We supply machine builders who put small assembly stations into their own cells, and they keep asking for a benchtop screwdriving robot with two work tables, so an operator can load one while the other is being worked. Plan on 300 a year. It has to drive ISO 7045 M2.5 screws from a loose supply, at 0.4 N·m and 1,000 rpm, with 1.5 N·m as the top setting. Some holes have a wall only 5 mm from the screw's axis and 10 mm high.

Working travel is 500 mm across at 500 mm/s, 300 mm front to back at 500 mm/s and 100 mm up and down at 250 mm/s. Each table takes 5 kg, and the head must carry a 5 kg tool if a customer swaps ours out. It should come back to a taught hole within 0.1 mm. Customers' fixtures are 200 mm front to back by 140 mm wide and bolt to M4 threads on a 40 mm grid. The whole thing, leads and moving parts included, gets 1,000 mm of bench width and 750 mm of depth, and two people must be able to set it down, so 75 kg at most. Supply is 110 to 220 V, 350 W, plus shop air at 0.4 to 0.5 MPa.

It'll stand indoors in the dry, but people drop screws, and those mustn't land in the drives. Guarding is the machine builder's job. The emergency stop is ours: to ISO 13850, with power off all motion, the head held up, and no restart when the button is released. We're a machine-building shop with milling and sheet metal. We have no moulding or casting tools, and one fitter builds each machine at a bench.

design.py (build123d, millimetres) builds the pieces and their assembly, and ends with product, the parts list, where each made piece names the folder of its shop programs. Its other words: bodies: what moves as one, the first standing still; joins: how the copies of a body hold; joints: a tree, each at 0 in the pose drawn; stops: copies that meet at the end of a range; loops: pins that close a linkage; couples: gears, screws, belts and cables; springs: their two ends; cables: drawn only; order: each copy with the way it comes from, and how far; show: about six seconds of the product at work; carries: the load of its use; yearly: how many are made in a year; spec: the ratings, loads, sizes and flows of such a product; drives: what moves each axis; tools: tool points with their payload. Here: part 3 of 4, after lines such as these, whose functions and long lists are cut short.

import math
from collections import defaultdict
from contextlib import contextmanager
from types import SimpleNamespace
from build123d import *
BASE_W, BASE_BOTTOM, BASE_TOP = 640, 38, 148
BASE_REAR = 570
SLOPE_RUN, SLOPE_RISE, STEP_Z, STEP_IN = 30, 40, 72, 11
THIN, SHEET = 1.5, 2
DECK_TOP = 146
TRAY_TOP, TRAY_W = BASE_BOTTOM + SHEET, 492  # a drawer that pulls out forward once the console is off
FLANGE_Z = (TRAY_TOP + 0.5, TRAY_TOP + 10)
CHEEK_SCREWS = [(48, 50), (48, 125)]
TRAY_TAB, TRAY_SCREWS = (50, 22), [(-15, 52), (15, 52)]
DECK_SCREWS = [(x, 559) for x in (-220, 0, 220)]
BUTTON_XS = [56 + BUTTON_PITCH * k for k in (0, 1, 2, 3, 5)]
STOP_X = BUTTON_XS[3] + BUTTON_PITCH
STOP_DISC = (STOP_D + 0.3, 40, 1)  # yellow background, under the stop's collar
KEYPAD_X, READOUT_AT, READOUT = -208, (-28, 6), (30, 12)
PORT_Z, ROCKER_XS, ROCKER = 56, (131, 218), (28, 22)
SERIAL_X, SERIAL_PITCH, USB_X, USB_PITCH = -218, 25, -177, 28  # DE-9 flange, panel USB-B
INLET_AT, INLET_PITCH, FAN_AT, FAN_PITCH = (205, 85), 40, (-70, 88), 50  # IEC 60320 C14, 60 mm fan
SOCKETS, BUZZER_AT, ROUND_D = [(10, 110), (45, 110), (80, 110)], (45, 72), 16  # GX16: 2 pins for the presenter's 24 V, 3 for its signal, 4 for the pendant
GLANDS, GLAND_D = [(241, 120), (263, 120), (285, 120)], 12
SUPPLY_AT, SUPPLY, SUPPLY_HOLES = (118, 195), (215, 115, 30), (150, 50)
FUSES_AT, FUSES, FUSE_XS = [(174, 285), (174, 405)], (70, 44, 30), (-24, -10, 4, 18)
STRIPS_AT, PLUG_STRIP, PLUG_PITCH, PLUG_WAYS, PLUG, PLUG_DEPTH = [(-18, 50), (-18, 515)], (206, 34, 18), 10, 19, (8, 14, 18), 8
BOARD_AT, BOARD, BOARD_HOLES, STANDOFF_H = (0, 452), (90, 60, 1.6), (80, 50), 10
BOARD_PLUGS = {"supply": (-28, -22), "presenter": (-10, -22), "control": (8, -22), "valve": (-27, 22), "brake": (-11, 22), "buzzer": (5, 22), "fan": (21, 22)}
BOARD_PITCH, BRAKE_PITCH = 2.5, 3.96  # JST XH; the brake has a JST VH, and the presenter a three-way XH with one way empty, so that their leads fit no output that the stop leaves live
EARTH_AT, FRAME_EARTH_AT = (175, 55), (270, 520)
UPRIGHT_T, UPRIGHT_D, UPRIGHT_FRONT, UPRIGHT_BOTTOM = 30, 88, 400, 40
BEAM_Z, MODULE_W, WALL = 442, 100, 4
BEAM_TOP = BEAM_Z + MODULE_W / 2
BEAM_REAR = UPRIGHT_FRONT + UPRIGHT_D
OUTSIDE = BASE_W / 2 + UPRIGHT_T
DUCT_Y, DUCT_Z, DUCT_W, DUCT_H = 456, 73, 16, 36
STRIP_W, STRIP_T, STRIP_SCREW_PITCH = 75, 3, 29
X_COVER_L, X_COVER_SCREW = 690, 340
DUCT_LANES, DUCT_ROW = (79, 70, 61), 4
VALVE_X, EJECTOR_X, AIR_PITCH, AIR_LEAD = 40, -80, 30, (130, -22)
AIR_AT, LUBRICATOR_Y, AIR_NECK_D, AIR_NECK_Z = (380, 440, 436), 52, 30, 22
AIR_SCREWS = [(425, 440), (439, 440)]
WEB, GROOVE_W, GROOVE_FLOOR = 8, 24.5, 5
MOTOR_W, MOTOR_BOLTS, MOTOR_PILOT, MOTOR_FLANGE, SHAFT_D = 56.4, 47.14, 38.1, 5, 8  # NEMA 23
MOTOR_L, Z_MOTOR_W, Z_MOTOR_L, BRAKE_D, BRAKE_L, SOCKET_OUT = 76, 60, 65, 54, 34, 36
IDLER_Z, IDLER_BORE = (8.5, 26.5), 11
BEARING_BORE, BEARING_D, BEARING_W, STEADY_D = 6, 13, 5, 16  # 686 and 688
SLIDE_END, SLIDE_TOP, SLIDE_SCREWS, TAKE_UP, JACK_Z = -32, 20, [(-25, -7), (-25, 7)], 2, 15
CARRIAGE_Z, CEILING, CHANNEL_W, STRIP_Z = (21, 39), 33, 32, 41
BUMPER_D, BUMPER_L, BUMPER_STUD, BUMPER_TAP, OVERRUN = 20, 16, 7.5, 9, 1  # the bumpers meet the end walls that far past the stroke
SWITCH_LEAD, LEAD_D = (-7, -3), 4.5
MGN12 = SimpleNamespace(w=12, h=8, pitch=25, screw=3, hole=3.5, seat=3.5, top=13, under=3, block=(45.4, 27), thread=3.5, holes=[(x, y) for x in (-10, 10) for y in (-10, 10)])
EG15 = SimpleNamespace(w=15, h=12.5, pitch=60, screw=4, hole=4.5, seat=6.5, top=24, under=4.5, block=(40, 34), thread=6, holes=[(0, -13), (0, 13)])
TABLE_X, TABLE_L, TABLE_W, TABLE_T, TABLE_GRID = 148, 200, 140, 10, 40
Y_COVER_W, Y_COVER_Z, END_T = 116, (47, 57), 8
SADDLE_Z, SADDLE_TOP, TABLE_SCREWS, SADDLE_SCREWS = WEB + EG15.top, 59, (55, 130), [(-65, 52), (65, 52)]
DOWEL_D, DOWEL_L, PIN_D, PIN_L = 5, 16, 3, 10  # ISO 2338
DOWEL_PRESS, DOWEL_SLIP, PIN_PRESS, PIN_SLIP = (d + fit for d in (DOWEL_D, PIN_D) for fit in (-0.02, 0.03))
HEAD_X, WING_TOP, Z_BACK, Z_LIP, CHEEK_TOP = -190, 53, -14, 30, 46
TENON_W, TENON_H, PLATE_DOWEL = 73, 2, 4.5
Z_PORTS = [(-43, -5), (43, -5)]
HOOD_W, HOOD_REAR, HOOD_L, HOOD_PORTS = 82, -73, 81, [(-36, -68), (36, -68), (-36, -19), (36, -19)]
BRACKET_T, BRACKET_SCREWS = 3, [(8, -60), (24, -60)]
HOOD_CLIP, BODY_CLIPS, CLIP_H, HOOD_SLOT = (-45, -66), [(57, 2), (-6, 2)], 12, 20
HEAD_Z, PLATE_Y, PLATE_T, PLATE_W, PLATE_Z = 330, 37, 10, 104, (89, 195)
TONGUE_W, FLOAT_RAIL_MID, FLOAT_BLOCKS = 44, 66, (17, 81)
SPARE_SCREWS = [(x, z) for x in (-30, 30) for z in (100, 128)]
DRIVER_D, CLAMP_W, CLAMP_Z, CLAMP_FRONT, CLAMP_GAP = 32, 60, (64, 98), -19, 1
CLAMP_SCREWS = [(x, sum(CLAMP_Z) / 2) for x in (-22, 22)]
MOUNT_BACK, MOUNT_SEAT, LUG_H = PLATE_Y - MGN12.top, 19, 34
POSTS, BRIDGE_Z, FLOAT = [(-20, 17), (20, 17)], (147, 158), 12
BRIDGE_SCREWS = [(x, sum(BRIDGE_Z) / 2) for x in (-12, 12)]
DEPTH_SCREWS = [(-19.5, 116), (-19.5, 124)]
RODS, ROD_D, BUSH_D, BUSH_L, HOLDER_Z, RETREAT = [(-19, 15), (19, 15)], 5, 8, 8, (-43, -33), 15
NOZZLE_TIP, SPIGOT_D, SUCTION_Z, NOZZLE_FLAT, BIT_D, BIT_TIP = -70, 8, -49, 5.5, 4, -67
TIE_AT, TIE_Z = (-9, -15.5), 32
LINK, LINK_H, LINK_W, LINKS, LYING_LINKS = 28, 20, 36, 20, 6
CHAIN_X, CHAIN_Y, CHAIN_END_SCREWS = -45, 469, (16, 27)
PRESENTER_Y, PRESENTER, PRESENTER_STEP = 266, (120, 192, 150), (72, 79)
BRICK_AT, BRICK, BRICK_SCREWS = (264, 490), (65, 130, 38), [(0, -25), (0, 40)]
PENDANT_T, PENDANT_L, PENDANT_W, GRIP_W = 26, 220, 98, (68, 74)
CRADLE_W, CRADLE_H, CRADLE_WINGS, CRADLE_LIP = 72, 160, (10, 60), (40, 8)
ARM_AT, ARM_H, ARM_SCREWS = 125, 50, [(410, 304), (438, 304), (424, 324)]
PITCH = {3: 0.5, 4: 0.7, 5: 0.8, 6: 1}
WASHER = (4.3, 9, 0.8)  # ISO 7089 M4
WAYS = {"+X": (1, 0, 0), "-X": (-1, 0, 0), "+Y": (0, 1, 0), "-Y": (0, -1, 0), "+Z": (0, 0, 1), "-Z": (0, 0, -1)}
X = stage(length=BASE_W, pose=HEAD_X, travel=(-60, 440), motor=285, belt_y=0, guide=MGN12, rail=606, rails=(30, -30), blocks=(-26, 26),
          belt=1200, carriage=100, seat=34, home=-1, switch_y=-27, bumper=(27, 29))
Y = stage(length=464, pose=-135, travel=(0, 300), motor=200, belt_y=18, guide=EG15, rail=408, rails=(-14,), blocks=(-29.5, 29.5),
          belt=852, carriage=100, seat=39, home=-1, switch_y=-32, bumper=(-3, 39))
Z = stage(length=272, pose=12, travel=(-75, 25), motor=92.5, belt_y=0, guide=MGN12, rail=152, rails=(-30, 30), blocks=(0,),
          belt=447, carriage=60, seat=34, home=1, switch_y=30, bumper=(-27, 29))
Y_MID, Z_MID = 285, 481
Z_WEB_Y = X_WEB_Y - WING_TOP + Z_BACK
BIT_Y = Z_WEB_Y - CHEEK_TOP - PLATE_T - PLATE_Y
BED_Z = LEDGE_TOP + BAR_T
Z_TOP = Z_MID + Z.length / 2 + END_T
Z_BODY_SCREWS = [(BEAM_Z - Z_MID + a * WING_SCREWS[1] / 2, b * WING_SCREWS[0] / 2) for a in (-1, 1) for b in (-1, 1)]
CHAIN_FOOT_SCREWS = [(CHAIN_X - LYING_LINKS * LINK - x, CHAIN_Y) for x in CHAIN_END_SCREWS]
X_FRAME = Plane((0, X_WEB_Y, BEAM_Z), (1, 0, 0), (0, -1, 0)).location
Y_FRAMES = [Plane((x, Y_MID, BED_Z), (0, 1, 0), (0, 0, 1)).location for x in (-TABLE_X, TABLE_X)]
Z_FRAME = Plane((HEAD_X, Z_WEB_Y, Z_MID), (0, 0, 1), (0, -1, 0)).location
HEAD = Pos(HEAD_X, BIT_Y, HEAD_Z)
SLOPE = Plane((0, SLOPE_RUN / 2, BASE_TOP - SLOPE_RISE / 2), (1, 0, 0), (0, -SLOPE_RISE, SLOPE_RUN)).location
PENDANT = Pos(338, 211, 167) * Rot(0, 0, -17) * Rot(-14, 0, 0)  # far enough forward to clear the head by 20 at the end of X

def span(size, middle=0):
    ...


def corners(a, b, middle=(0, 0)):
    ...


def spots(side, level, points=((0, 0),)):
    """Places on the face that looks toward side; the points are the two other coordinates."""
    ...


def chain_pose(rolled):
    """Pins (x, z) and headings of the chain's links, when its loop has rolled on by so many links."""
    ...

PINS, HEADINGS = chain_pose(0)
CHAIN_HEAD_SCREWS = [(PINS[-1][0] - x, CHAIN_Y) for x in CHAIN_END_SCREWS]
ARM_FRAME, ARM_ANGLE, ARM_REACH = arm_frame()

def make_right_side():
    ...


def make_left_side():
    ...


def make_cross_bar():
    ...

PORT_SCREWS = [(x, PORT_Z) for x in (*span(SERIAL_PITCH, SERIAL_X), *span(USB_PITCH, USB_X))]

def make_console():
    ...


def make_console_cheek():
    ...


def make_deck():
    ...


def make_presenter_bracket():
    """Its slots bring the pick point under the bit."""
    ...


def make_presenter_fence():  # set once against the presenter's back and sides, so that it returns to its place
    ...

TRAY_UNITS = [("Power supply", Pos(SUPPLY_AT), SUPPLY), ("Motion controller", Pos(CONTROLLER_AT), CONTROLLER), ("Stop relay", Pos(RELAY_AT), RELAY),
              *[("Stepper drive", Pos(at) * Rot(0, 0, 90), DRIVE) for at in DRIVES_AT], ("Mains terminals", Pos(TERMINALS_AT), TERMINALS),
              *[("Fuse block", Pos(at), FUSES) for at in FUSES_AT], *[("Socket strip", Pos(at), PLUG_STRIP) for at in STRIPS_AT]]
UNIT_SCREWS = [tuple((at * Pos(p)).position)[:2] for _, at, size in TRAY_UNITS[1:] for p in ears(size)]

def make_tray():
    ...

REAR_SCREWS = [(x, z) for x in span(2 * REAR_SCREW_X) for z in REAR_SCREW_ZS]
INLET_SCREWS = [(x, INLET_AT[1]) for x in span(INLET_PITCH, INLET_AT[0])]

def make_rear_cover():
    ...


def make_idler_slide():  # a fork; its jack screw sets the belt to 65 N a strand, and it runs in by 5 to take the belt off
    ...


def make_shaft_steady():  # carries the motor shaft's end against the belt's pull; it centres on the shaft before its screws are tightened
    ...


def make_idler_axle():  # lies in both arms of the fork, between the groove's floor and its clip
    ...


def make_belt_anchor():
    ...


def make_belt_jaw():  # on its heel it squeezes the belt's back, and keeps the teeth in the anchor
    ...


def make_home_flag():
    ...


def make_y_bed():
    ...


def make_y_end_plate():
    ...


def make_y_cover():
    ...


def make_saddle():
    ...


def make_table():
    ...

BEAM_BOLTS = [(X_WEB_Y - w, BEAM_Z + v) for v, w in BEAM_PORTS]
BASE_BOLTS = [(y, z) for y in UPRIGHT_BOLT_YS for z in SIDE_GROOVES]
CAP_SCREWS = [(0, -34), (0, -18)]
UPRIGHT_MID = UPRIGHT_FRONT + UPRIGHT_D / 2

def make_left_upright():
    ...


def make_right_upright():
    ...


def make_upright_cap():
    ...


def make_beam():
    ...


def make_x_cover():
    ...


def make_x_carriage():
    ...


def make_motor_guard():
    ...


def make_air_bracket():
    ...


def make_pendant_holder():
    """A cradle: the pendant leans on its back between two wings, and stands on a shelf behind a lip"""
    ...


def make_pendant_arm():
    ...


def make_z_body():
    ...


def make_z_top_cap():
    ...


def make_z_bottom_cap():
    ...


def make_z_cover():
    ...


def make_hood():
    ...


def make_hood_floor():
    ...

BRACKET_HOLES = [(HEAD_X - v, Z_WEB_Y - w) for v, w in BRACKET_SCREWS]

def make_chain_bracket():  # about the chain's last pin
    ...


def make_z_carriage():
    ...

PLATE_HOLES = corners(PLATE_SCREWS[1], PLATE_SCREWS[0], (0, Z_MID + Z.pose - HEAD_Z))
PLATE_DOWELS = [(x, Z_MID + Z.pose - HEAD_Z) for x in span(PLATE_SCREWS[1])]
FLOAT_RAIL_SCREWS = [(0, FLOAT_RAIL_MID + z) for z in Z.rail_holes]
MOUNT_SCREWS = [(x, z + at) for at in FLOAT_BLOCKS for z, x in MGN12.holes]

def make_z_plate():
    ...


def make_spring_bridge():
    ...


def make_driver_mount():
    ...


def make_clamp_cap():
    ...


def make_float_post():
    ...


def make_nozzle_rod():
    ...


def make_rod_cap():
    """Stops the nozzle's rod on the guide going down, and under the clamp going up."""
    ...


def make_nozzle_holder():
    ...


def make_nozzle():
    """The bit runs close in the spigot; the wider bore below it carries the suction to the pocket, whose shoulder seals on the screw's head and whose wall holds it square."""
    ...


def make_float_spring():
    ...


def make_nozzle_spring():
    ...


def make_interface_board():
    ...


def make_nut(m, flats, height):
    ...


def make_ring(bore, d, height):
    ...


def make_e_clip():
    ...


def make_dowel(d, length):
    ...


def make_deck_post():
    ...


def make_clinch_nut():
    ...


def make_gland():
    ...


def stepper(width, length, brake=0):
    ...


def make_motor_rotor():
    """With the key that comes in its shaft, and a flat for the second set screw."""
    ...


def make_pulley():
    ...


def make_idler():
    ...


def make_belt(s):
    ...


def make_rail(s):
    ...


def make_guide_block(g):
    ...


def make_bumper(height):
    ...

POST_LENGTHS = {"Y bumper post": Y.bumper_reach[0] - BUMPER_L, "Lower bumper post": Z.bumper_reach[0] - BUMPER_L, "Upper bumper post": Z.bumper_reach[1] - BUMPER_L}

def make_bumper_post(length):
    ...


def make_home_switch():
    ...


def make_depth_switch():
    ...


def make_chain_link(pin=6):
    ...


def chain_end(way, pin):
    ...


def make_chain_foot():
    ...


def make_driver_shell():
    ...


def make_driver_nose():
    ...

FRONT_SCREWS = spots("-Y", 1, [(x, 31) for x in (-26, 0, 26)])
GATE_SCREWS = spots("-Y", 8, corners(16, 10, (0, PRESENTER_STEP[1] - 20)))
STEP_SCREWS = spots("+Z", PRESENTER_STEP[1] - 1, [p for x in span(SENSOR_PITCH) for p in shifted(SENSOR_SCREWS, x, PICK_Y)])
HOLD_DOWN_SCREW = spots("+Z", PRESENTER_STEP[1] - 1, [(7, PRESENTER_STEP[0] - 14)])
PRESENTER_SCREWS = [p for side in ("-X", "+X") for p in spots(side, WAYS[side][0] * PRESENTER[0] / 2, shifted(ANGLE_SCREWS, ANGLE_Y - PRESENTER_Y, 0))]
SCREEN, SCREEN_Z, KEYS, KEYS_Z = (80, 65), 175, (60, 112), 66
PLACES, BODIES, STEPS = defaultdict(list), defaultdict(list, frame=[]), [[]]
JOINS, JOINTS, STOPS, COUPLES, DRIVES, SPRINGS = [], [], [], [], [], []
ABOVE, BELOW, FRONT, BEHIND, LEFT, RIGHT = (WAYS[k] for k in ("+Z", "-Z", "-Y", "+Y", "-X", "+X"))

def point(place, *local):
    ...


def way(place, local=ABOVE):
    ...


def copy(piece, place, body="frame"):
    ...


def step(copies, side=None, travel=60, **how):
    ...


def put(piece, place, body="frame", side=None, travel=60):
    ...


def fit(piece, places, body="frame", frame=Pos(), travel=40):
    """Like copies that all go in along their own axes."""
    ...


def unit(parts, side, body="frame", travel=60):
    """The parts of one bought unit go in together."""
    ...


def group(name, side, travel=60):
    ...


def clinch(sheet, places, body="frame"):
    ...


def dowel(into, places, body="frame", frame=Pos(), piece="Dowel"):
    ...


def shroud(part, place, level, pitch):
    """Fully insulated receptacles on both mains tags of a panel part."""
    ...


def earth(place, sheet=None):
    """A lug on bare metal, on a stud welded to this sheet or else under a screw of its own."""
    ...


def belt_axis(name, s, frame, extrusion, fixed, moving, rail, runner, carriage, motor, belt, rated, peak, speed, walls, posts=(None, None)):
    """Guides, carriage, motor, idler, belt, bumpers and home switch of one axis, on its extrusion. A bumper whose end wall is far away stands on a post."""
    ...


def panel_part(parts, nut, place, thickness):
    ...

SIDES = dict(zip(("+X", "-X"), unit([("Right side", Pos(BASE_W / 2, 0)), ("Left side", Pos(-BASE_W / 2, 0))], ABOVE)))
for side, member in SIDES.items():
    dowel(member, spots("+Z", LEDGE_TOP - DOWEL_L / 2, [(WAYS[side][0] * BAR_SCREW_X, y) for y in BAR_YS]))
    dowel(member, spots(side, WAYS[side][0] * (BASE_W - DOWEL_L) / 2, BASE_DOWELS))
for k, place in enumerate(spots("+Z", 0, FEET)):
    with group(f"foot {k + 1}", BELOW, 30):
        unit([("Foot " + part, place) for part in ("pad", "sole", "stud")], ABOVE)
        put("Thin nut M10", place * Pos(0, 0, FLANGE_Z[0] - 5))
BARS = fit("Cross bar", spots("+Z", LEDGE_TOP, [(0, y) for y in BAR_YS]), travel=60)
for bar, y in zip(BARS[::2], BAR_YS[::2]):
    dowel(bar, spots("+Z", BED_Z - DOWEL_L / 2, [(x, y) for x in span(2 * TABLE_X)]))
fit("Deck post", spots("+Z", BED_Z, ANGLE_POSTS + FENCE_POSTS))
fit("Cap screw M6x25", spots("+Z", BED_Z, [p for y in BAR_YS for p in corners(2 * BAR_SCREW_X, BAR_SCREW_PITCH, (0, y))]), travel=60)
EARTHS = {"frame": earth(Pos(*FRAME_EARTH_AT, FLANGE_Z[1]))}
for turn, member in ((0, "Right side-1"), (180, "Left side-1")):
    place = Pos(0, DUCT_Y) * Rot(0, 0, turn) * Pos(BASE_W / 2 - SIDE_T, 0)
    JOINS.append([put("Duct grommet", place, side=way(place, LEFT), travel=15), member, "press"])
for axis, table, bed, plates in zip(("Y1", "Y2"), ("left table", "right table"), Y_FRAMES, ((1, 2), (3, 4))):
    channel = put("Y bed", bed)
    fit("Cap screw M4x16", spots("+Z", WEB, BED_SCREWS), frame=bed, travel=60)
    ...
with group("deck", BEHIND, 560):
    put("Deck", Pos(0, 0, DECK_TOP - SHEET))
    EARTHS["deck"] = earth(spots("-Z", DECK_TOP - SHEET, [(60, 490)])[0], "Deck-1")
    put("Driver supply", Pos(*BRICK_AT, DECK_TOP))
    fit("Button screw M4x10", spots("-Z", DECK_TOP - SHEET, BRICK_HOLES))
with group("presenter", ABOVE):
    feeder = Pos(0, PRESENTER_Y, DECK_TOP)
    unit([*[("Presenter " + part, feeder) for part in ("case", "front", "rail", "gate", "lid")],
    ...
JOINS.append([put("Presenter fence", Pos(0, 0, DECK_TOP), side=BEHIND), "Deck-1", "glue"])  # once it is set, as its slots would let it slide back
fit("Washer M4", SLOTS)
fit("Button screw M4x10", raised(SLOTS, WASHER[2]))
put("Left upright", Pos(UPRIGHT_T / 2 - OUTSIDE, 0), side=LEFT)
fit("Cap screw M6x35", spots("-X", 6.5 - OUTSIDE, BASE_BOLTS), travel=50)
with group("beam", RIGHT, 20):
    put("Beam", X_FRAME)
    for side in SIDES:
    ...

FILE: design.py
fit("Cap screw M6x35", spots("-X", 6.5 - OUTSIDE, BEAM_BOLTS), travel=50)
put("Right upright", Pos(OUTSIDE - UPRIGHT_T / 2, 0), side=RIGHT)
fit("Cap screw M6x35", spots("+X", OUTSIDE - 6.5, BASE_BOLTS + BEAM_BOLTS), travel=50)
for side in SIDES:
    top = Pos(WAYS[side][0] * (OUTSIDE - UPRIGHT_T / 2), UPRIGHT_MID, BEAM_TOP - SHEET)
    put("Upright cap", top)
    fit("Button screw M3x8", spots("+Z", SHEET, CAP_SCREWS), frame=top)
fit("Cap screw M4x20", spots("-X", -X.length / 2 - END_T, [(0, JACK_Z)]), frame=X_FRAME, travel=50)
put("X cover", X_FRAME * Pos(0, 0, STRIP_Z))
fit("Flat screw M3x10", spots("+Z", STRIP_Z + STRIP_T, corners(2 * X_COVER_SCREW, STRIP_SCREW_PITCH)), frame=X_FRAME)

# Z module
put("Z body", Z_FRAME, "X slide")
fit("Cap screw M4x30", spots("+Z", WEB - 2, Z_BODY_SCREWS), "X slide", Z_FRAME, 70)
belt_axis("Z", Z, Z_FRAME, "Z body-1", "X slide", "Z slide", "Short rail", "Guide block", "Z carriage", "Brake motor", "Z belt", 150, 220, 250,
          ("Z bottom cap-1", "Z top cap-1"), ("Lower bumper post", "Upper bumper post"))
dowel("Z carriage-1", spots("-Y", PLATE_Y + PLATE_T + DOWEL_L - PLATE_DOWEL, PLATE_DOWELS), "Z slide", HEAD)
Z_HEAD, Z_FOOT = (Z_FRAME * Rot(0, 0, turn) * Pos(Z.length / 2, 0) for turn in (0, 180))
for piece, end in (("Z top cap", Z_HEAD), ("Z bottom cap", Z_FOOT)):
    put(piece, end, "X slide", way(end, RIGHT), 20)
    fit("Cap screw M4x12", spots("+X", END_T - 4, Z_PORTS), "X slide", end)
fit("Cap screw M4x16", spots("+X", END_T - 4, [(0, JACK_Z)]), "X slide", Z_FOOT)
with group("hood", BEHIND, 80):
    put("Hood", Z_HEAD, "X slide")
    put("Hood floor", Z_HEAD * spots("+X", -HOOD_L - SHEET)[0], "X slide", BELOW)
    fit("Button screw M3x8", spots("-X", -HOOD_L - SHEET, HOOD_PORTS), "X slide", Z_HEAD)
fit("Flat screw M3x16", spots("+X", END_T, HOOD_PORTS), "X slide", Z_HEAD)
tube_clip, lead_clip = (Z_FRAME * p for p in spots("+Y", MODULE_W / 2, BODY_CLIPS))
fit("Cable clip", [Z_HEAD * spots("+Y", HOOD_W / 2, [HOOD_CLIP])[0], tube_clip, lead_clip * Rot(0, 0, 90)], "X slide")
put("Z cover", Z_FRAME * Pos(0, 0, STRIP_Z), "X slide")
fit("Flat screw M3x10", spots("+Z", STRIP_Z + STRIP_T, corners(Z.length + END_T, STRIP_SCREW_PITCH)), "X slide", Z_FRAME)

# Floating head
with group("head", FRONT):
    put("Z plate", HEAD, "Z slide")
    fit("Flat screw M4x8", spots("-Y", PLATE_Y, SPARE_SCREWS), "Z slide", HEAD)
    track = HEAD * Plane((0, PLATE_Y, 0), (0, 0, 1), (0, -1, 0)).location
    put("Short rail", track * Pos(FLOAT_RAIL_MID, 0), "Z slide")
    fit("Cap screw M3x10", spots("-Y", PLATE_Y - MGN12.seat, FLOAT_RAIL_SCREWS), "Z slide", HEAD)
    put("Depth switch", HEAD, "Z slide", FRONT)
    fit("Cap screw M3x10", spots("-Y", PLATE_Y - 5, DEPTH_SCREWS), "Z slide", HEAD)
    for z in FLOAT_BLOCKS[::-1]:
        put("Guide block", track * Pos(z, 0), "driver", BELOW, 130)
    with group("mount", FRONT):
        put("Driver mount", HEAD, "driver")
        for side, z in (("+Z", LUG_H - BUSH_L), ("-Z", BUSH_L)):
            JOINS.extend([bush, "Driver mount-1", "press"] for bush in fit("Bush", spots(side, z, RODS), "driver", HEAD, 20))
    fit("Cap screw M3x8", spots("-Y", MOUNT_SEAT, MOUNT_SCREWS), "driver", HEAD)
    fit("Float post", spots("+Z", CLAMP_Z[1], POSTS), "driver", HEAD)
    for spring, at in zip(fit("Float spring", spots("+Z", CLAMP_Z[1], POSTS), "driver", HEAD, 100), POSTS):
        SPRINGS.append({"copy": spring, "from": ["driver", point(HEAD, *at, CLAMP_Z[1])], "to": ["Z slide", point(HEAD, *at, BRIDGE_Z[0])]})
    put("Spring bridge", HEAD, "Z slide")
    fit("Cap screw M4x12", spots("+Y", PLATE_Y + PLATE_T - 5, BRIDGE_SCREWS), "Z slide", HEAD)
    POST_NUTS = fit("Lock nut M4", spots("+Z", BRIDGE_Z[1], POSTS), "driver", HEAD)
    with group("nozzle", BELOW, 70):
        put("Nozzle holder", HEAD, "nozzle")
        put("Nozzle", HEAD, "nozzle", BELOW)
        fit("Set screw M3x5", spots("-Y", 0.015 - SPIGOT_D / 2 - 5, [(0, sum(HOLDER_Z) / 2)]), "nozzle", HEAD)
        fit("Elbow", spots("-Y", -NOZZLE_FLAT, [(0, SUCTION_Z)]), "nozzle", HEAD)
        fit("Nozzle rod", spots("+Z", 0, RODS), "nozzle", HEAD)
        fit("Lock nut M3", spots("-Z", HOLDER_Z[0], RODS), "nozzle", HEAD)
        for spring, at in zip(fit("Nozzle spring", spots("+Z", HOLDER_Z[1], RODS), "nozzle", HEAD, 90), RODS):
            SPRINGS.append({"copy": spring, "from": ["nozzle", point(HEAD, *at, HOLDER_Z[1])], "to": ["driver", point(HEAD, *at, 0)]})
    for place in spots("+Z", LUG_H, RODS):
        step([copy("Rod cap", HEAD * place, "nozzle")], path=[[0, 0, 9], [0, -40, 0]])
fit("Cap screw M5x16", spots("-Y", PLATE_Y + 6, PLATE_HOLES), "Z slide", HEAD)
# The bit is a spare that the driver's ball sleeve holds, and pulls out once the nozzle is off; it is listed with the driver
step([*[copy("Driver " + part, HEAD, "driver") for part in ("shell", "nose", "lever", "switch", "gearmotor", "plug")],
      *[copy(part, HEAD, "spindle") for part in ("Driver spindle", "Bit")]], ABOVE, 240)
put("Clamp cap", HEAD, "driver", FRONT)
fit("Cap screw M5x20", spots("-Y", CLAMP_FRONT + 7, CLAMP_SCREWS), "driver", HEAD)
JOINS.append(["Driver shell-1", "Clamp cap-1", "clamp"])
TAG = Pos(-257, 300, 676) * Rot(0, 0, -17) * Rot(0, 14, 0)
step([copy("Cable tag", TAG, "driver")], in_place="tied")
step([copy("Tube tie", HEAD, "driver")], in_place="tied")
JOINS.append(["Tube tie-1", "Driver nose-1", "tie"])

JOINTS += [
    {"name": "float", "type": "slide", "on": "Z slide", "moves": "driver", "at": point(HEAD, 0, MOUNT_BACK, FLOAT_RAIL_MID), "axis": ABOVE, "range": [0, FLOAT]},
    {"name": "retreat", "type": "slide", "on": "driver", "moves": "nozzle", "at": point(HEAD, 0, RODS[0][1], 0), "axis": ABOVE, "range": [0, RETREAT]},
    {"name": "spindle", "type": "hinge", "on": "driver", "moves": "spindle", "at": point(HEAD, 0, 0, 45), "axis": BELOW},
]
STOPS += [
    {"joint": "float", "at": 0, "between": [POST_NUTS[0], "Spring bridge-1"]},
    {"joint": "float", "at": FLOAT, "between": ["Float post-1", "Spring bridge-1"]},
    {"joint": "retreat", "at": 0, "between": ["Rod cap-1", "Bush-1"]},
    {"joint": "retreat", "at": RETREAT, "between": ["Rod cap-1", "Driver mount-1"]},
]
DRIVES.append({"joint": "spindle", "by": ["Driver gearmotor-1", "Driver spindle-1"], "rated": 0.4, "peak": 1.5, "speed": 6000})

LINK_PLACES = [Pos(x, CHAIN_Y, z) * Rot(90, 0, 0) * Rot(0, 0, heading) for (x, z), heading in zip(PINS, HEADINGS)]
LINK_BODIES = [*[f"link {k + 1}" for k in range(LINKS)], "X slide"]
put("Chain foot", LINK_PLACES[0], side=BEHIND)
fit("Button screw M3x6", spots("+Z", BEAM_TOP + 2, CHAIN_FOOT_SCREWS))
with group("chain head", ABOVE):
    put("Chain bracket", Pos(PINS[-1][0], CHAIN_Y, Z_TOP), "X slide")
    put("Chain head", LINK_PLACES[-1], "X slide", BELOW)
    fit("Button screw M3x5", spots("-Z", Z_TOP - 2, CHAIN_HEAD_SCREWS), "X slide")
fit("Button screw M4x10", spots("+Z", Z_TOP + BRACKET_T, BRACKET_HOLES), "X slide")
for k in range(LINKS, 0, -1):
    step([copy("Chain link", LINK_PLACES[k - 1], LINK_BODIES[k - 1])], in_place="opened")  # its side plates spring over the next link's pins
    bent = HEADINGS[k] - HEADINGS[k - 1]
    JOINTS.append({"name": f"chain {k}", "type": "hinge", "on": LINK_BODIES[k], "moves": LINK_BODIES[k - 1], "at": point(LINK_PLACES[k], 0, 0), "axis": BEHIND,
                   "range": [-4 - bent, 35 - bent], "limp": True})

# Air unit and pendant
AIR = Pos(AIR_AT)
put("Air bracket", AIR, side=RIGHT)
fit("Button screw M4x10", spots("+X", OUTSIDE + BRACKET_T, AIR_SCREWS))
unit([("Air unit", AIR), ("Filter bowl", AIR * Pos(0, 0, -20)), ("Oil bowl", AIR * Pos(0, LUBRICATOR_Y, -20))], BELOW)
put("Regulator nut", AIR * Pos(0, 0, AIR_NECK_Z + BRACKET_T))
with group("cradle", LEFT, 15):
    JOINS.append([put("Pendant holder", PENDANT), put("Pendant arm", ARM_FRAME, side=way(PENDANT, BEHIND)), "weld"])
fit("Button screw M4x10", spots("-X", BASE_W / 2 - BRACKET_T, ARM_SCREWS))
TO_HAND = way(PENDANT)
screen, keys = (PENDANT * p for p in spots("-Y", 2 - PENDANT_T, [(0, SCREEN_Z), (0, KEYS_Z)]))
step([copy("Pendant " + part, place, "pendant") for part, place in (("case", PENDANT), ("screen", screen), ("keys", keys))], TO_HAND, 80)
JOINTS.append({"name": "pendant", "type": "slide", "on": "frame", "moves": "pendant", "at": point(PENDANT, 0, 0, CRADLE_WINGS[1]), "axis": TO_HAND, "range": [0, 80], "loose": True})

# Electrics tray: wired at the bench, slid in from the front, and plugged to the machine through the open front and rear
BOARD_TOP = BASE_BOTTOM + STANDOFF_H + BOARD[2]
with group("tray", FRONT, 560):
    clinch(put("Tray", Pos(0, 0, BASE_BOTTOM)), spots("-Z", BASE_BOTTOM, [*UNIT_SCREWS, EARTH_AT]))
    clinch("Tray-1", spots("-Y", BASE_REAR - SHEET, TRAY_SCREWS))
    JOINS.extend([post, "Tray-1", "press"] for post in fit("Standoff", spots("+Z", BASE_BOTTOM, corners(*BOARD_HOLES, BOARD_AT))))
    put("Interface board", Pos(*BOARD_AT, BASE_BOTTOM + STANDOFF_H))
    fit("Button screw M3x6", spots("+Z", BOARD_TOP, corners(*BOARD_HOLES, BOARD_AT)))
    for piece, place, _ in TRAY_UNITS:
        put(piece, Pos(0, 0, TRAY_TOP) * place)
    EARTHS["tray"] = earth(Pos(*EARTH_AT, TRAY_TOP))
    fit("Button screw M4x8", spots("+Z", TRAY_TOP + 3, UNIT_SCREWS))
    fit("Button screw M4x6", spots("-Z", BASE_BOTTOM, corners(*SUPPLY_HOLES, SUPPLY_AT)))
LEADS = [{"serial": 0, "keypad": 1, "USB": 2, "Y1 home": 3, "Y2 home": 11, **{f"button {n}": 12 + n for n in range(len(BUTTON_XS))}, "stop 0": 17, "stop 1": 18},
         {name: k for k, name in enumerate(("X home", "Z home", "depth", "X motor", "Z motor", "driver", "Y1 motor", "fan", "socket 0", "buzzer", "socket 1", "socket 2",
                                            "Y2 motor", "valve", "vacuum", "30 V", "driver control"), 1)}]
PLUGS = {name: (x + PLUG_PITCH * (k - PLUG_WAYS // 2), y) for (x, y), leads in zip(STRIPS_AT, LEADS) for name, k in leads.items()}
PLUG_Z = TRAY_TOP + PLUG_STRIP[2] - PLUG_DEPTH
for k, leads in enumerate(LEADS):
    JOINS.extend([plug, f"Socket strip-{k + 1}", "press"] for plug in fit("Harness plug", spots("+Z", PLUG_Z, [PLUGS[name] for name in leads]), travel=12))

with group("console", FRONT, 80):
    put("Console", Pos())
    for x, side in ((-BASE_W / 2, LEFT), (BASE_W / 2 - SHEET, RIGHT)):
        JOINS.append([put("Console cheek", spots("+X", x)[0], side=side), "Console-1", "weld"])  # TIG, ground flush
    EARTHS["console"] = earth(spots("+Y", THIN, [(0, 97)])[0], "Console-1")
    for x in BUTTON_XS:
        panel_part(["Button"], "Panel nut M19", SLOPE * Pos(x, 0), THIN)
    put("Stop disc", SLOPE * Pos(STOP_X, 0))
    panel_part(["Stop body", "Stop mushroom"], "Panel nut M16", SLOPE * Pos(STOP_X, 0, STOP_DISC[2]), THIN + STOP_DISC[2])
    keys = SLOPE * Pos(KEYPAD_X, 0)
    JOINS.append([unit([("Keypad", keys), ("Readout", keys * Pos(READOUT_AT))], way(SLOPE))[0], "Console-1", "glue"])
    for colour, place in zip(("Green", "Red"), spots("-Y", STEP_IN, [(x, PORT_Z) for x in ROCKER_XS])):
        switch = unit([("Rocker frame", place), (colour + " rocker", place)], FRONT)[0]
        JOINS.append([switch, "Console-1", "snap"])
        shroud(switch, place, -18, 12)
    put("Serial socket", spots("-Y", STEP_IN, [(SERIAL_X, PORT_Z)])[0], side=BEHIND)
    put("USB socket", spots("-Y", STEP_IN, [(USB_X, PORT_Z)])[0], side=BEHIND)
    fit("Button screw M3x6", spots("-Y", STEP_IN, PORT_SCREWS))
for side in ("-X", "+X"):
    fit("Button screw M4x10", spots(side, WAYS[side][0] * BASE_W / 2, CHEEK_SCREWS))

REAR = BASE_REAR + SHEET
with group("rear cover", BEHIND, 80):
    clinch(put("Rear cover", Pos()), spots("-Z", DECK_TOP - 2 * SHEET, DECK_SCREWS))
    EARTHS["rear cover"] = earth(spots("-Y", BASE_REAR, [(172, 105)])[0], "Rear cover-1")
    inlet = spots("+Y", REAR, [INLET_AT])[0]
    shroud(put("Mains inlet", inlet), inlet, -34, 14)
    fit("Button screw M3x10", spots("+Y", REAR + 3, INLET_SCREWS))
    fit("Lock nut M3", spots("-Y", BASE_REAR, INLET_SCREWS))
    for place in spots("+Y", REAR, SOCKETS):
        panel_part(["Round socket"], "Panel nut M16", place, SHEET)
    panel_part(["Buzzer"], "Panel nut M16", spots("+Y", REAR, [BUZZER_AT])[0], SHEET)
    put("Fan", spots("-Y", BASE_REAR, [FAN_AT])[0])
    fit("Button screw M4x25", spots("+Y", REAR, corners(FAN_PITCH, FAN_PITCH, FAN_AT)))
    fit("Lock nut M4", spots("-Y", BASE_REAR - 15, corners(FAN_PITCH, FAN_PITCH, FAN_AT)))
    for place in spots("+Y", REAR, GLANDS):
        panel_part(["Gland"], "Gland nut", place, SHEET)
fit("Button screw M4x10", spots("+Y", REAR, REAR_SCREWS + TRAY_SCREWS))
fit("Button screw M4x8", spots("+Z", DECK_TOP, DECK_SCREWS))
fit("Round plug", spots("+Y", REAR, SOCKETS))


# Cables and tubes

CABLES = []

def run(d, *points, body="frame"):
    """A way through these corners, each rounded to three diameters."""
    line = [Vector(p) for p in points]
    ways = [(b - a).normalized() for a, b in zip(line, line[1:])]
    marks = [(line[0], ways[0])]
    for corner, before, after in zip(line[1:], ways, ways[1:]):
        reach = 3 * d * math.tan(math.radians(before.get_angle(after)) / 2)
        marks += [(corner - before * reach, before), (corner + after * reach, after)]
    return [[body, [round(v, 2) for v in p], [round(v, 3) for v in w]] for p, w in [*marks, (line[-1], ways[-1])]]


def cable(d, colour, *runs):
    CABLES.append({"d": d, "finish": colour + " plastic", "through": [mark for part in runs for mark in part]})


def wire(d, colour, *points):
    cable(d, colour, run(d, *points))


def terminal(k, along, side, level):
    """Down from that level into a terminal of the tray's unit k."""
    _, place, (_, width, height) = TRAY_UNITS[k]
    x, y, z = point(place, along, side * (width / 2 - 4), TRAY_TOP + height - 10)
    return [(x, y, level), (x, y, z)]


def supply(screw, level):
    """Down from that level to one of the nine screws of the 24 V supply: L, N, earth, three of 0 V and three of 24 V."""
    x, y = SUPPLY_AT[0] + SUPPLY[0] / 2 - 7, SUPPLY_AT[1] + 9.5 * (screw - 4)
    return [(x, y, level), (x, y, TRAY_TOP + SUPPLY[2] - 10)]


def plug(name, level):
    """Down from that level into the harness plug of a lead from the machine."""
    return [(*PLUGS[name], level), (*PLUGS[name], PLUG_Z + PLUG[2])]


def socket(name, level, pin=0):
    """Down from that level into the tray's side of that plug's socket."""
    x, y = PLUGS[name]
    y += (PLUG_STRIP[1] / 2 - 4) * (1 if name in LEADS[0] else -1)
    return [(x + pin, y, level), (x + pin, y, TRAY_TOP + PLUG_STRIP[2] - 10)]


def slack(name, x, y, level):
    """A loop out to y and back to the plug, which lets console or rear cover come off before it is unplugged."""
    return [(x, y, level), (PLUGS[name][0], y, level), *plug(name, level)]


def link(d, colour, start, end, *between):
    wire(d, colour, *start[::-1], *between, *end)


def lug(name, rise):
    return [point(EARTHS[name], 0, 11, z) for z in (rise, 4)]


def header(name, pin, level):
    """Down from that level into a plug of the interface board."""
    x, y = BOARD_AT[0] + BOARD_PLUGS[name][0] + (BRAKE_PITCH if name == "brake" else BOARD_PITCH) * pin, BOARD_AT[1] + BOARD_PLUGS[name][1]
    return [(x, y, level), (x, y, BOARD_TOP)]


def duct(side, row, lane):
    """From the beam's chamber down an upright and out into the base."""
    x, y = side * (BASE_W / 2 + 8.5 + 6.5 * lane), DUCT_Y + DUCT_ROW * row
    return [(x, y, (BEAM_Z - 9 if side < 0 else BEAM_Z - 43) + 9 * lane), (x, y, DUCT_LANES[lane]), (side * 272, y, DUCT_LANES[lane]), (side * 245, 425, 94 - 5 * lane)]


def to_plug(name, level):
    """From an upright, ahead of the Y motor, to a plug of the rear strip."""
    return [(PLUGS[name][0], 425, level), *plug(name, level)]


def through_chain(y):
    return [[body, point(place, LINK / 2, 0, CHAIN_Y - y), way(place, RIGHT)] for body, place in zip(LINK_BODIES[:-1], LINK_PLACES)]


def up_to_chain(y, row, lane):
    top, *rest = duct(-1, row, lane)
    return [*rest[::-1], top, (-286, top[1], top[2]), (-286, y - 7, PINS[0][1]), (-255, y, PINS[0][1]), (CHAIN_X - LINK, y, PINS[0][1])]


def off_chain(d, y, *points):
    return run(d, (PINS[-1][0] - 12, y, PINS[-1][1]), (points[0][0], y, PINS[-1][1]), *points, body="X slide")


PLC, STOP_RELAY, X_DRIVE, Z_DRIVE, Y1_DRIVE, Y2_DRIVE, MAINS, CONTROL_FUSES, DRIVE_FUSES = range(1, 10)
BUS_POLE, DRIVER_POLE, BRAKE_POLE, HOLD_POLE, MIRROR, COIL = range(-25, 26, 10)
PLC_FUSE, BOARD_FUSE, BRAKE_FUSE, STOP_FUSE = FUSE_XS
LIVE, NEUTRAL, EARTH = ((INLET_AT[0] + x, REAR - y, INLET_AT[1] + z) for x, y, z in ((7, 39, 0), (-7, 39, 0), (0, 34, -10)))
GREEN_OUT, GREEN_IN, RED_OUT, RED_IN = ([(x, STEP_IN + 23, PORT_Z), (x, 52, PORT_Z)] for at in ROCKER_XS for x in span(12, at))

# Mains and earth
for colour, tag, x, along in (("brown", LIVE, 252, 22), ("blue", NEUTRAL, 248, -4)):
    wire(2.5, colour, tag, (tag[0], 490, 85), (x, 465, 85), (x, 135, 85), *terminal(MAINS, along, 1, 85))
for tag, along in ((RED_IN, 22), (RED_OUT, 16), (GREEN_IN, 11), (GREEN_OUT, -20)):
    wire(2.5, "brown", *tag, *terminal(MAINS, along, -1, 76))
for start in ([EARTH, (EARTH[0], 505, EARTH[2]), (250, 505, EARTH[2])], [*lug("rear cover", 58)[::-1], (235, 512, 105)], [*lug("deck", 34)[::-1], (85, 524, 110), (235, 524, 110)],
              [*terminal(MAINS, -13, 1, EARTH[2])[::-1], (256, 125, EARTH[2]), (256, 420, EARTH[2]), (256, 456, 55), (262, 500, EARTH[2])]):
    wire(2.5, "green", *start, *lug("frame", EARTH[2] - FLANGE_Z[1]))
link(2.5, "green", lug("tray", 30), terminal(MAINS, -13, -1, 70))
link(2.5, "green", lug("console", 76), terminal(MAINS, -9, -1, 84))
for screw, (colour, along) in enumerate((("brown", 16), ("blue", 2), ("green", -9))):
    link(2.5, colour, terminal(MAINS, along, 1, 76), supply(screw, 76))
BRICK_REAR = BRICK_AT[1] + BRICK[1] / 2
BRICK_CORDS = [[(x, BRICK_REAR, 165), (x, REAR + 42, 165), (x, REAR + 42, z), (x, 530, z)] for x, z in GLANDS]
wire(6, "black", *BRICK_CORDS[1], (263, 465, 96), (260, 160, 96), *terminal(MAINS, -20, 1, 96))

# 24 V: each branch has its fuse, and returns to the fuse block's 0 V bar
link(3.5, "red", supply(8, 84), terminal(STOP_RELAY, BUS_POLE, -1, 84))
link(3.5, "red", terminal(STOP_RELAY, BUS_POLE, 1, 84), terminal(DRIVE_FUSES, -10, -1, 84))
link(3.5, "black", supply(5, 84), terminal(DRIVE_FUSES, 24, -1, 84), (232, 345, 84))
for k, colour in enumerate(("red", "black")):
    link(3.5, colour, supply(6 - 3 * k, 79), terminal(CONTROL_FUSES, 10 - 20 * k, -1, 79))
    link(2, colour, terminal(CONTROL_FUSES, PLC_FUSE + 6 * k, 1, 79), terminal(PLC, 64 + 6 * k, 1, 79))
    link(1.6, colour, terminal(CONTROL_FUSES, BOARD_FUSE + 6 * k, 1, 81), header("supply", k, 81))
    for fuse, drive in zip(FUSE_XS, (X_DRIVE, Z_DRIVE, Y1_DRIVE, Y2_DRIVE)):
        link(2.2, colour, terminal(DRIVE_FUSES, fuse + 6 * k, 1, 83), terminal(drive, 6 * k + 32, -1, 83))

# Stop circuit: fuse, the stop's first contact, the reset button or the holding pole beside it, coil
RESET = f"button {len(BUTTON_XS) - 1}"
link(1.6, "red", terminal(CONTROL_FUSES, STOP_FUSE, 1, 88), socket("stop 0", 88, -2))
link(1.6, "red", socket("stop 0", 88, 2), terminal(STOP_RELAY, HOLD_POLE, -1, 88))
link(1.6, "red", terminal(STOP_RELAY, HOLD_POLE - 3, -1, 90), socket(RESET, 90, 3))
link(1.6, "red", socket(RESET, 92), terminal(STOP_RELAY, COIL, -1, 92))
link(1.6, "red", terminal(STOP_RELAY, HOLD_POLE, 1, 82), terminal(STOP_RELAY, COIL - 3, -1, 82))
link(1.6, "black", terminal(STOP_RELAY, COIL, 1, 80), terminal(CONTROL_FUSES, STOP_FUSE + 6, 1, 80))
for k, side in enumerate((-1, 1)):
    link(1.6, "grey", terminal(STOP_RELAY, MIRROR, side, 94), terminal(PLC, 55 + 4 * k, 1, 94))
link(3, "grey", socket("stop 1", 86), terminal(PLC, 70, -1, 86))
link(1.6, "red", terminal(CONTROL_FUSES, BRAKE_FUSE, 1, 78), terminal(STOP_RELAY, BRAKE_POLE, -1, 78))
link(1.6, "red", terminal(STOP_RELAY, BRAKE_POLE, 1, 87), header("supply", 2, 87))
link(2, "orange", socket("30 V", 92, 2), terminal(STOP_RELAY, DRIVER_POLE, -1, 92), (85, 430, 92))
link(2, "orange", terminal(STOP_RELAY, DRIVER_POLE, 1, 90), socket("driver", 90, -2), (70, 425, 90))
link(4, "black", socket("30 V", 64, -2), socket("driver", 64, 2))

# Tray: sockets to drives, board and controller
for n, (name, drive) in enumerate((("X", X_DRIVE), ("Z", Z_DRIVE), ("Y1", Y1_DRIVE), ("Y2", Y2_DRIVE))):
    link(4, "grey", terminal(PLC, 8 * n - 30, 1, 88), terminal(drive, -30, 1, 88))
    link(5, "black", terminal(drive, 10, -1, 88), socket(name + " motor", 88, -2))
link(4, "grey", terminal(PLC, 6, 1, 93), header("control", 2, 93))
for load, name in (("brake", "Z motor"), ("valve", "valve"), ("buzzer", "buzzer"), ("fan", "fan"), ("presenter", "socket 0")):
    for k, colour in enumerate(("red", "black")):
        link(1.4, colour, header(load, k, 70), socket(name, 70, 2 + 2 * k))
for name, along in (("X home", -70), ("Z home", -62), ("depth", -54), ("socket 1", 22), ("socket 2", 30), ("vacuum", 38), ("driver control", 46)):
    link(3, "grey", socket(name, 97), terminal(PLC, along, 1, 97))
for n, name in enumerate(name for name in LEADS[0] if name not in (RESET, "stop 0", "stop 1")):
    link(3, "grey", socket(name, 76), terminal(PLC, 12 * n - 40, -1, 76))

# Leads of the console, the rear cover and the tables
for k, colour in enumerate(("red", "black")):
    pole = 7 * k - 3.5
    for n, x in enumerate(BUTTON_XS):
        wire(1.4, colour, point(SLOPE, x + pole, 0, -27), point(SLOPE, x + pole, 0, -54), *slack(f"button {n}", x + pole, 170, 96))
    for n, y in enumerate(span(7)):
        wire(1.6, colour, point(SLOPE, STOP_X + pole, y, STOP_DISC[2] - 29), point(SLOPE, STOP_X + pole, y, -50), *slack(f"stop {n}", STOP_X + pole, 176 + 4 * n, 99))
    wire(1.4, colour, (BUZZER_AT[0] + pole, REAR - 29, BUZZER_AT[1]), *slack("buzzer", BUZZER_AT[0] + pole, 440, 76))
    wire(1.4, colour, (FAN_AT[0] + 30, BASE_REAR - 6 - 3 * k, 76), (-3, BASE_REAR - 6 - 3 * k, 76), *slack("fan", -3, 446 + 2 * k, 76))
for n, (x, z) in enumerate(SOCKETS):
    wire(4, "grey", (x + 3.5, REAR - 17, z), *slack(f"socket {n}", x + 3.5, 456 + 5 * n, z + 5 * n))
    behind = [(x, REAR + 42, DECK_TOP + 7), (x, REAR + 42, z), (x, REAR + 28, z)]
    if n < 2:
        wire(4, "black", (x, PRESENTER_Y + PRESENTER[1], DECK_TOP + 7), *behind)
    else:
        cable(4, "black", [["pendant", point(PENDANT, -12, 0, CRADLE_H + 18), way(PENDANT, BEHIND)]],
              run(4, (311, 370, 350), (311, 425, 350), (311, 425, DECK_TOP + 7), (311, REAR + 42, DECK_TOP + 7), *behind))
for name, x, y, level in (("serial", SERIAL_X, 10, 90), ("USB", USB_X, 25.5, 84)):
    wire(4, "grey", (x, STEP_IN + y, PORT_Z), (x, 60, PORT_Z), (x, 110, level), *slack(name, x, 170, level))
wire(3, "grey", *[point(SLOPE, KEYPAD_X + READOUT_AT[0], READOUT_AT[1], z) for z in (-8, -62)], *slack("keypad", KEYPAD_X + READOUT_AT[0], 170, 95))
for n, bed in enumerate(Y_FRAMES):
    ahead = point(bed, Y.motor - SOCKET_OUT - 18, Y.belt_y, -24)
    wire(5, "black", point(bed, Y.motor - SOCKET_OUT, Y.belt_y, -24), *slack(f"Y{n + 1} motor", *ahead))
    wire(2.6, "grey", *[point(bed * Y.switch, *SWITCH_LEAD, z) for z in (WEB, -22)], *plug(f"Y{n + 1} home", 98))
wire(6, "black", *BRICK_CORDS[0], (215, 530, 116), (170, 530, 101), (95, 526, 101), *plug("30 V", 101))
wire(4, "black", *BRICK_CORDS[2][:3], (GLANDS[2][0], 519, GLANDS[2][1]), (215, 519, 114), (90, 519, 114), *plug("driver control", 100))

X_PLUG, X_HOME = point(X_FRAME, X.motor - SOCKET_OUT, 0, -21), point(X_FRAME * X.switch, *SWITCH_LEAD, WEB)
wire(5, "black", X_PLUG, (150, X_PLUG[1], BEAM_Z), (100, X_PLUG[1], BEAM_Z - 9), *duct(-1, 1, 0), *to_plug("X motor", 94))
wire(2.6, "grey", X_HOME, (X_HOME[0], DUCT_Y - 4, X_HOME[2]), (*duct(-1, -1, 0)[0][:2], X_HOME[2]), *duct(-1, -1, 0)[1:], *to_plug("X home", 94))
AIR_HOLE, AIR_Y = point(X_FRAME, *AIR_LEAD, 0), BEAM_REAR + 14
for row, x, end in ((-1, VALVE_X, to_plug("valve", 89)), (1, EJECTOR_X, to_plug("vacuum", 86))):
    y, z = DUCT_Y + DUCT_ROW * row, AIR_HOLE[2] - 2 * row
    wire(3, "grey", (x, AIR_Y + 20, BEAM_Z - 10), (x, AIR_Y + 20, z), (AIR_HOLE[0], AIR_Y + 20, z), (AIR_HOLE[0], y, z), (200, y, BEAM_Z - 34), *duct(1, row, 1), *end)
wire(8, "blue", point(AIR, 0, LUBRICATOR_Y + 22), point(AIR, 0, 115), (210, AIR_AT[1] + 115, BEAM_Z), (130, AIR_Y, BEAM_Z), (VALVE_X + 24, AIR_Y, BEAM_Z))
wire(8, "blue", (VALVE_X - 24, AIR_Y, BEAM_Z), (EJECTOR_X + 30, AIR_Y, BEAM_Z))

Z_PLUG, Z_HOME = point(Z_FRAME, Z.motor - SOCKET_OUT + 2.5, 0, -30), point(Z_FRAME * Z.switch, *SWITCH_LEAD, WEB)
DEPTH_LEAD = point(HEAD, DEPTH_SCREWS[0][0] - 4.5, PLATE_Y - 2.5, DEPTH_SCREWS[0][1])
cable(6, "black", run(6, *to_plug("driver", 100)[::-1], *up_to_chain(459, -1, 1)), through_chain(459),
      off_chain(6, 459, (-297, 459, 572), (-243, 459, 572), (-243, 420, 572), (-280, 416, 572)),
      [["X slide", (-352, 400, 568), (-1, -0.35, 0)], ["X slide", (-408, 345, 626), (0.2, -0.45, 1)], ["driver", (-340, 320, 673), (1, -0.3, 0.3)],
       ["driver", point(TAG, 0, 0), way(TAG, RIGHT)], ["driver", point(HEAD, -14, 0, 312), (0.47, 0, -0.88)]])
cable(6, "black", run(6, *to_plug("Z motor", 88)[::-1], *up_to_chain(465.5, 1, 1)), through_chain(465.5),
      off_chain(6, 465.5, (-305, 465.5, Z_PLUG[2]), (Z_PLUG[0], 468, Z_PLUG[2]), Z_PLUG))
cable(2.6, "grey", run(2.6, *to_plug("Z home", 84)[::-1], *up_to_chain(470.5, -1, 2)), through_chain(470.5),
      off_chain(2.6, 470.5, (-287, 470.5, 524), (Z_HOME[0], 440, 524), (Z_HOME[0], Z_WEB_Y + 9, 524), (Z_HOME[0], Z_WEB_Y + 9, Z_HOME[2]), Z_HOME))
cable(2.6, "light grey", run(2.6, *to_plug("depth", 81)[::-1], *up_to_chain(473.5, 1, 2)), through_chain(473.5),
      off_chain(2.6, 473.5, (-291, 473.5, 530), (-252, 400, 515), (-252, 372, 500), (-252, 372, 460)),
      run(2.6, (-246, 372, 395), (-246, 372, 375), (-246, 335, 375), (-246, 335, DEPTH_LEAD[2]), (-246, *DEPTH_LEAD[1:]), DEPTH_LEAD, body="Z slide"))
cable(4, "#dcdcdc", run(4, (EJECTOR_X - 58, AIR_Y, BEAM_Z), (-290, AIR_Y, BEAM_Z), (-290, AIR_Y, PINS[0][1]), (-290, 478, PINS[0][1]), (CHAIN_X - LINK, 478, PINS[0][1])),
      through_chain(478), off_chain(4, 478, (-297, 478, 538), (-252, 410, 538), (-252, 362, 538), (-256, 340, 517)),
      [["Z slide", (-329, 300, 452), (0.1, -0.3, -1)], ["driver", (-240, 280, 400), (1, -0.25, -0.7)], ["driver", point(HEAD, *TIE_AT, TIE_Z + 1), BELOW],
       ["nozzle", point(HEAD, 0, -NOZZLE_FLAT - 10, SUCTION_Z + 8), BELOW]])




def rolled_at(x):
    rolled = x / (2 * LINK)
    for _ in range(4):
        rolled += (x - chain_pose(rolled)[0][-1][0] + PINS[-1][0]) / (2 * LINK)
    return rolled


def traverse(start, end, **tables):
    a, b = rolled_at(start), rolled_at(end)
    between = [k / 4 for k in range(40) if min(a, b) + 0.02 < k / 4 < max(a, b) - 0.02]
    moves, last = [], start
    for rolled in [*sorted(between, reverse=b < a), b]:
        pins, headings = chain_pose(rolled)
        x = pins[-1][0] - PINS[-1][0]
        move = {"X": x, **{name: p + (q - p) * (x - start) / (end - start) for name, (p, q) in tables.items()},
                **{f"chain {k}": headings[k] - headings[k - 1] - HEADINGS[k] + HEADINGS[k - 1] for k in range(1, LINKS + 1) if k != LINKS - 2}}
        moves.append({"move": {name: round(v, 3) for name, v in move.items()}, "seconds": round(max(abs(x - last) / 400, 0.02), 3), "steady": True})
        last = x
    return moves


def drive_screw(turns):
    touch = BED_Z + SADDLE_TOP + TABLE_T - HEAD_Z - NOZZLE_TIP
    return [{"move": {"Z": touch}, "seconds": 0.45}, {"move": {"Z": Z.travel[0], "retreat": touch - Z.travel[0], "spindle": 360 * turns}, "seconds": 0.5},
            {"move": {"Z": touch, "retreat": 0}, "seconds": 0.1}, {"move": {"Z": 0}, "seconds": 0.45}]


PICK_Z = DECK_TOP + PRESENTER_STEP[1] + 3.3 - HEAD_Z - NOZZLE_TIP
PICK = [{"move": {"Z": PICK_Z}, "seconds": 0.25}, {"move": {"Z": 0}, "seconds": 0.25}]
AT_FEEDER, AT_LEFT, AT_RIGHT = (x - HEAD_X for x in (0, -TABLE_X, TABLE_X))
UNDER_BIT = BIT_Y - Y_MID - Y.pose + 2 * TABLE_GRID
SHOW = [*traverse(0, AT_FEEDER, Y1=(0, UNDER_BIT)), *PICK, *traverse(AT_FEEDER, AT_LEFT), *drive_screw(5),
        *traverse(AT_LEFT, AT_FEEDER, Y2=(0, 110)), *PICK, *traverse(AT_FEEDER, AT_RIGHT, Y2=(110, UNDER_BIT)), *drive_screw(10),
        *traverse(AT_RIGHT, 0, Y1=(UNDER_BIT, 0), Y2=(UNDER_BIT, 0))]


def copies(piece, shape):
    return [place * shape for place in PLACES[piece]]


def made(folder, material, finish, **more):
    return {"folder": folder, "material": material, "finish": finish, **more}


def bought(name, material, finish, grams, *threads, **more):
    return {"bought": name, "material": material, "finish": finish, "grams": grams, **({"threads": threads} if threads else {}), **more}


def male(d, pitch, start, end, at=(0, 0)):
    return {"male": True, "d": d, "pitch": pitch, "from": [*at, start], "to": [*at, end]}


def female(d, pitch, start, end, at=(0, 0)):
    return {**male(d, pitch, start, end, at), "male": False}


def tapped(places, m, depth):
    return [{"male": False, "d": m, "pitch": PITCH[m], "from": point(p, 0, 0), "to": point(p, 0, 0, -depth)} for p in places]


def block_threads(g):
    return tapped(spots("+Z", g.top, g.holes), g.screw, g.thread + 1)


PRESENTER_THREADS = tapped(PRESENTER_SCREWS, 4, 4) + tapped(HOLD_DOWN_SCREW, 4, 14) + tapped(FRONT_SCREWS + STEP_SCREWS, 3, 12) + tapped(GATE_SCREWS, 3, 6)


EXTRUDED, MILLED, STEEL, STAINLESS = "aluminium 6063-T6", "aluminium 6061-T6", "steel DC01", "stainless steel 303"
SILVER, WHITE, BLACK = "#e4e4e2 anodised", "#e2e4e4 paint", "black plastic"
PLATE, SHAFTING = "mild steel S235", "hardened shaft steel"
STEPPER = "stepper motor NEMA 23, 24 V 4 A, 2 N m, keyed shaft 8 x 32"
BRAKED = "stepper motor 60 x 65 with NEMA 23 flange, 24 V 4 A, 2.1 N m, keyed shaft 8 x 32, with 2 N m power-off brake"
MUSHROOM, FOOT = "emergency stop button 16 mm, two normally closed contacts, 24 V 3 A", "levelling foot 46 with rubber sole, M10"
MINI_GUIDE, GUIDE, CHAIN = "linear guide MGN12H", "linear guide EGH15SA", "drag chain 16 x 28, R50"
SCREWDRIVER = "electric screwdriver, brushless motor 30 V 60 W with planetary gearbox, 1.5 N m clutch and cross bit"
FEEDER, TEACH = "rotary screw presenter 24 V 12 W, for ISO 7045 M2.5", "teach pendant 5 V 2 W"
AIR_SET = "filter-regulator and lubricator G1/4 with gauge, 0.5 MPa"  # the lubricator is left dry for the ejector

if __name__ == "__main__":
    assembly = Compound(children=[
        *copies("Right side", make_right_side()),  # Right side
        *copies("Left side", make_left_side()),  # Left side
        *copies("Y bed", make_y_bed()),  # Y bed
        *copies("Y cover", make_y_cover()),  # Y cover
        *copies("Left upright", make_left_upright()),  # Left upright
        *copies("Right upright", make_right_upright()),  # Right upright
        *copies("Beam", make_beam()),  # Beam
        *copies("X cover", make_x_cover()),  # X cover
        *copies("Z body", make_z_body()),  # Z body
        *copies("Z cover", make_z_cover()),  # Z cover
        *copies("Hood", make_hood()),  # Hood
        *copies("Cross bar", make_cross_bar()),  # Cross bar
        *copies("Y end plate", make_y_end_plate()),  # Y end plate
        *copies("Saddle", make_saddle()),  # Saddle
        *copies("Table", make_table()),  # Table
        *copies("X carriage", make_x_carriage()),  # X carriage
        *copies("Z top cap", make_z_top_cap()),  # Z top cap
        *copies("Z bottom cap", make_z_bottom_cap()),  # Z bottom cap
        *copies("Z carriage", make_z_carriage()),  # Z carriage
        *copies("Z plate", make_z_plate()),  # Z plate
        *copies("Spring bridge", make_spring_bridge()),  # Spring bridge
        *copies("Driver mount", make_driver_mount()),  # Driver mount
        *copies("Clamp cap", make_clamp_cap()),  # Clamp cap
        *copies("Nozzle holder", make_nozzle_holder()),  # Nozzle holder
        *copies("Belt anchor", make_belt_anchor()),  # Belt anchor
        *copies("Belt jaw", make_belt_jaw()),  # Belt jaw
        *copies("Idler", make_idler()),  # Idler
        *copies("Console", make_console()),  # Console
        *copies("Console cheek", make_console_cheek()),  # Console cheek
        *copies("Rear cover", make_rear_cover()),  # Rear cover
        *copies("Motor guard", make_motor_guard()),  # Motor guard
        *copies("Air bracket", make_air_bracket()),  # Air bracket
        *copies("Pendant holder", make_pendant_holder()),  # Pendant holder
        *copies("Idler slide", make_idler_slide()),  # Idler slide
        *copies("Shaft steady", make_shaft_steady()),  # Shaft steady
        *copies("Pendant arm", make_pendant_arm()),  # Pendant arm
        *copies("Presenter bracket", make_presenter_bracket()),  # Presenter bracket
        *copies("Presenter fence", make_presenter_fence()),  # Presenter fence
        *copies("Chain bracket", make_chain_bracket()),  # Chain bracket
        *copies("Home flag", make_home_flag()),  # Home flag
        *copies("Tray", make_tray()),  # Tray
        *copies("Deck", make_deck()),  # Deck
        *copies("Upright cap", make_upright_cap()),  # Upright cap
        *copies("Hood floor", make_hood_floor()),  # Hood floor
        *copies("Idler axle", make_idler_axle()),  # Idler axle
        *copies("Float post", make_float_post()),  # Float post
        *copies("Nozzle rod", make_nozzle_rod()),  # Nozzle rod
        *copies("Rod cap", make_rod_cap()),  # Rod cap
        *copies("Nozzle", make_nozzle()),  # Nozzle
        *copies("Float spring", make_float_spring()),  # Float spring
        *copies("Nozzle spring", make_nozzle_spring()),  # Nozzle spring
        *copies("Interface board", make_interface_board()),  # Interface board
        *copies("Motor", stepper(MOTOR_W, MOTOR_L)),  # Motor
        *copies("Brake motor rotor", make_motor_rotor()),  # Brake motor rotor
        *copies("Brake motor", stepper(Z_MOTOR_W, Z_MOTOR_L, BRAKE_L)),  # Brake motor
        *copies("Motor rotor", make_motor_rotor()),  # Motor rotor
        *copies("Pulley", make_pulley()),  # Pulley
        *copies("X belt", make_belt(X)),  # X belt
        *copies("Y belt", make_belt(Y)),  # Y belt
        *copies("Z belt", make_belt(Z)),  # Z belt
        *copies("X rail", make_rail(X)),  # X rail
        *copies("Short rail", make_rail(Z)),  # Short rail
        *copies("Y rail", make_rail(Y)),  # Y rail
        *copies("Guide block", make_guide_block(MGN12)),  # Guide block
        *copies("Y block", make_guide_block(EG15)),  # Y block
        *copies("Bumper", make_bumper(BUMPER_L)),  # Bumper
        *copies("Tall bumper", make_bumper(X.bumper_reach[0])),  # Tall bumper
        *copies("Y bumper post", make_bumper_post(POST_LENGTHS["Y bumper post"])),  # Y bumper post
        *copies("Lower bumper post", make_bumper_post(POST_LENGTHS["Lower bumper post"])),  # Lower bumper post
        *copies("Upper bumper post", make_bumper_post(POST_LENGTHS["Upper bumper post"])),  # Upper bumper post
        *copies("Bearing spacer", make_ring(6.1, 8, IDLER_Z[1] - IDLER_Z[0] - 2 * BEARING_W)),  # Bearing spacer
        *copies("Home switch", make_home_switch()),  # Home switch
        *copies("Depth switch", make_depth_switch()),  # Depth switch
        *copies("Bearing inner ring", make_ring(BEARING_BORE, 8.2, BEARING_W)),  # Bearing inner ring
        *copies("Bearing outer ring", make_ring(8.3, BEARING_D, BEARING_W)),  # Bearing outer ring
        *copies("E clip", make_e_clip()),  # E clip
        *copies("Steady inner ring", make_ring(SHAFT_D, 10.6, BEARING_W)),  # Steady inner ring
        *copies("Steady outer ring", make_ring(10.7, STEADY_D, BEARING_W)),  # Steady outer ring
        *copies("Dowel", make_dowel(DOWEL_D, DOWEL_L)),  # Dowel
        *copies("Anchor pin", make_dowel(PIN_D, PIN_L)),  # Anchor pin
        *copies("Deck post", make_deck_post()),  # Deck post
        *copies("Standoff", make_ring(3, 4.2, STANDOFF_H)),  # Standoff
        *copies("Lock nut M4", make_nut(4, 7, 5)),  # Lock nut M4
        *copies("Lock nut M3", make_nut(3, 5.5, 4)),  # Lock nut M3
        *copies("Washer M4", make_ring(*WASHER)),  # Washer M4
        *copies("Clinch nut M4", make_clinch_nut()),  # Clinch nut M4
        *copies("Gland", make_gland()),  # Gland
        *copies("Gland nut", make_nut(GLAND_D, 18, 6)),  # Gland nut
        *copies("Thin nut M10", make_nut(10, 16, 5)),  # Thin nut M10

        *copies("Bush", make_ring(ROD_D, BUSH_D + 0.03, BUSH_L)),  # Bush
        *copies("Chain link", make_chain_link()),  # Chain link
        *copies("Chain foot", make_chain_foot()),  # Chain foot
        *copies("Chain head", chain_end(1, 0)),  # Chain head
        *copies("Driver shell", make_driver_shell()),  # Driver shell
        *copies("Driver nose", make_driver_nose()),  # Driver nose
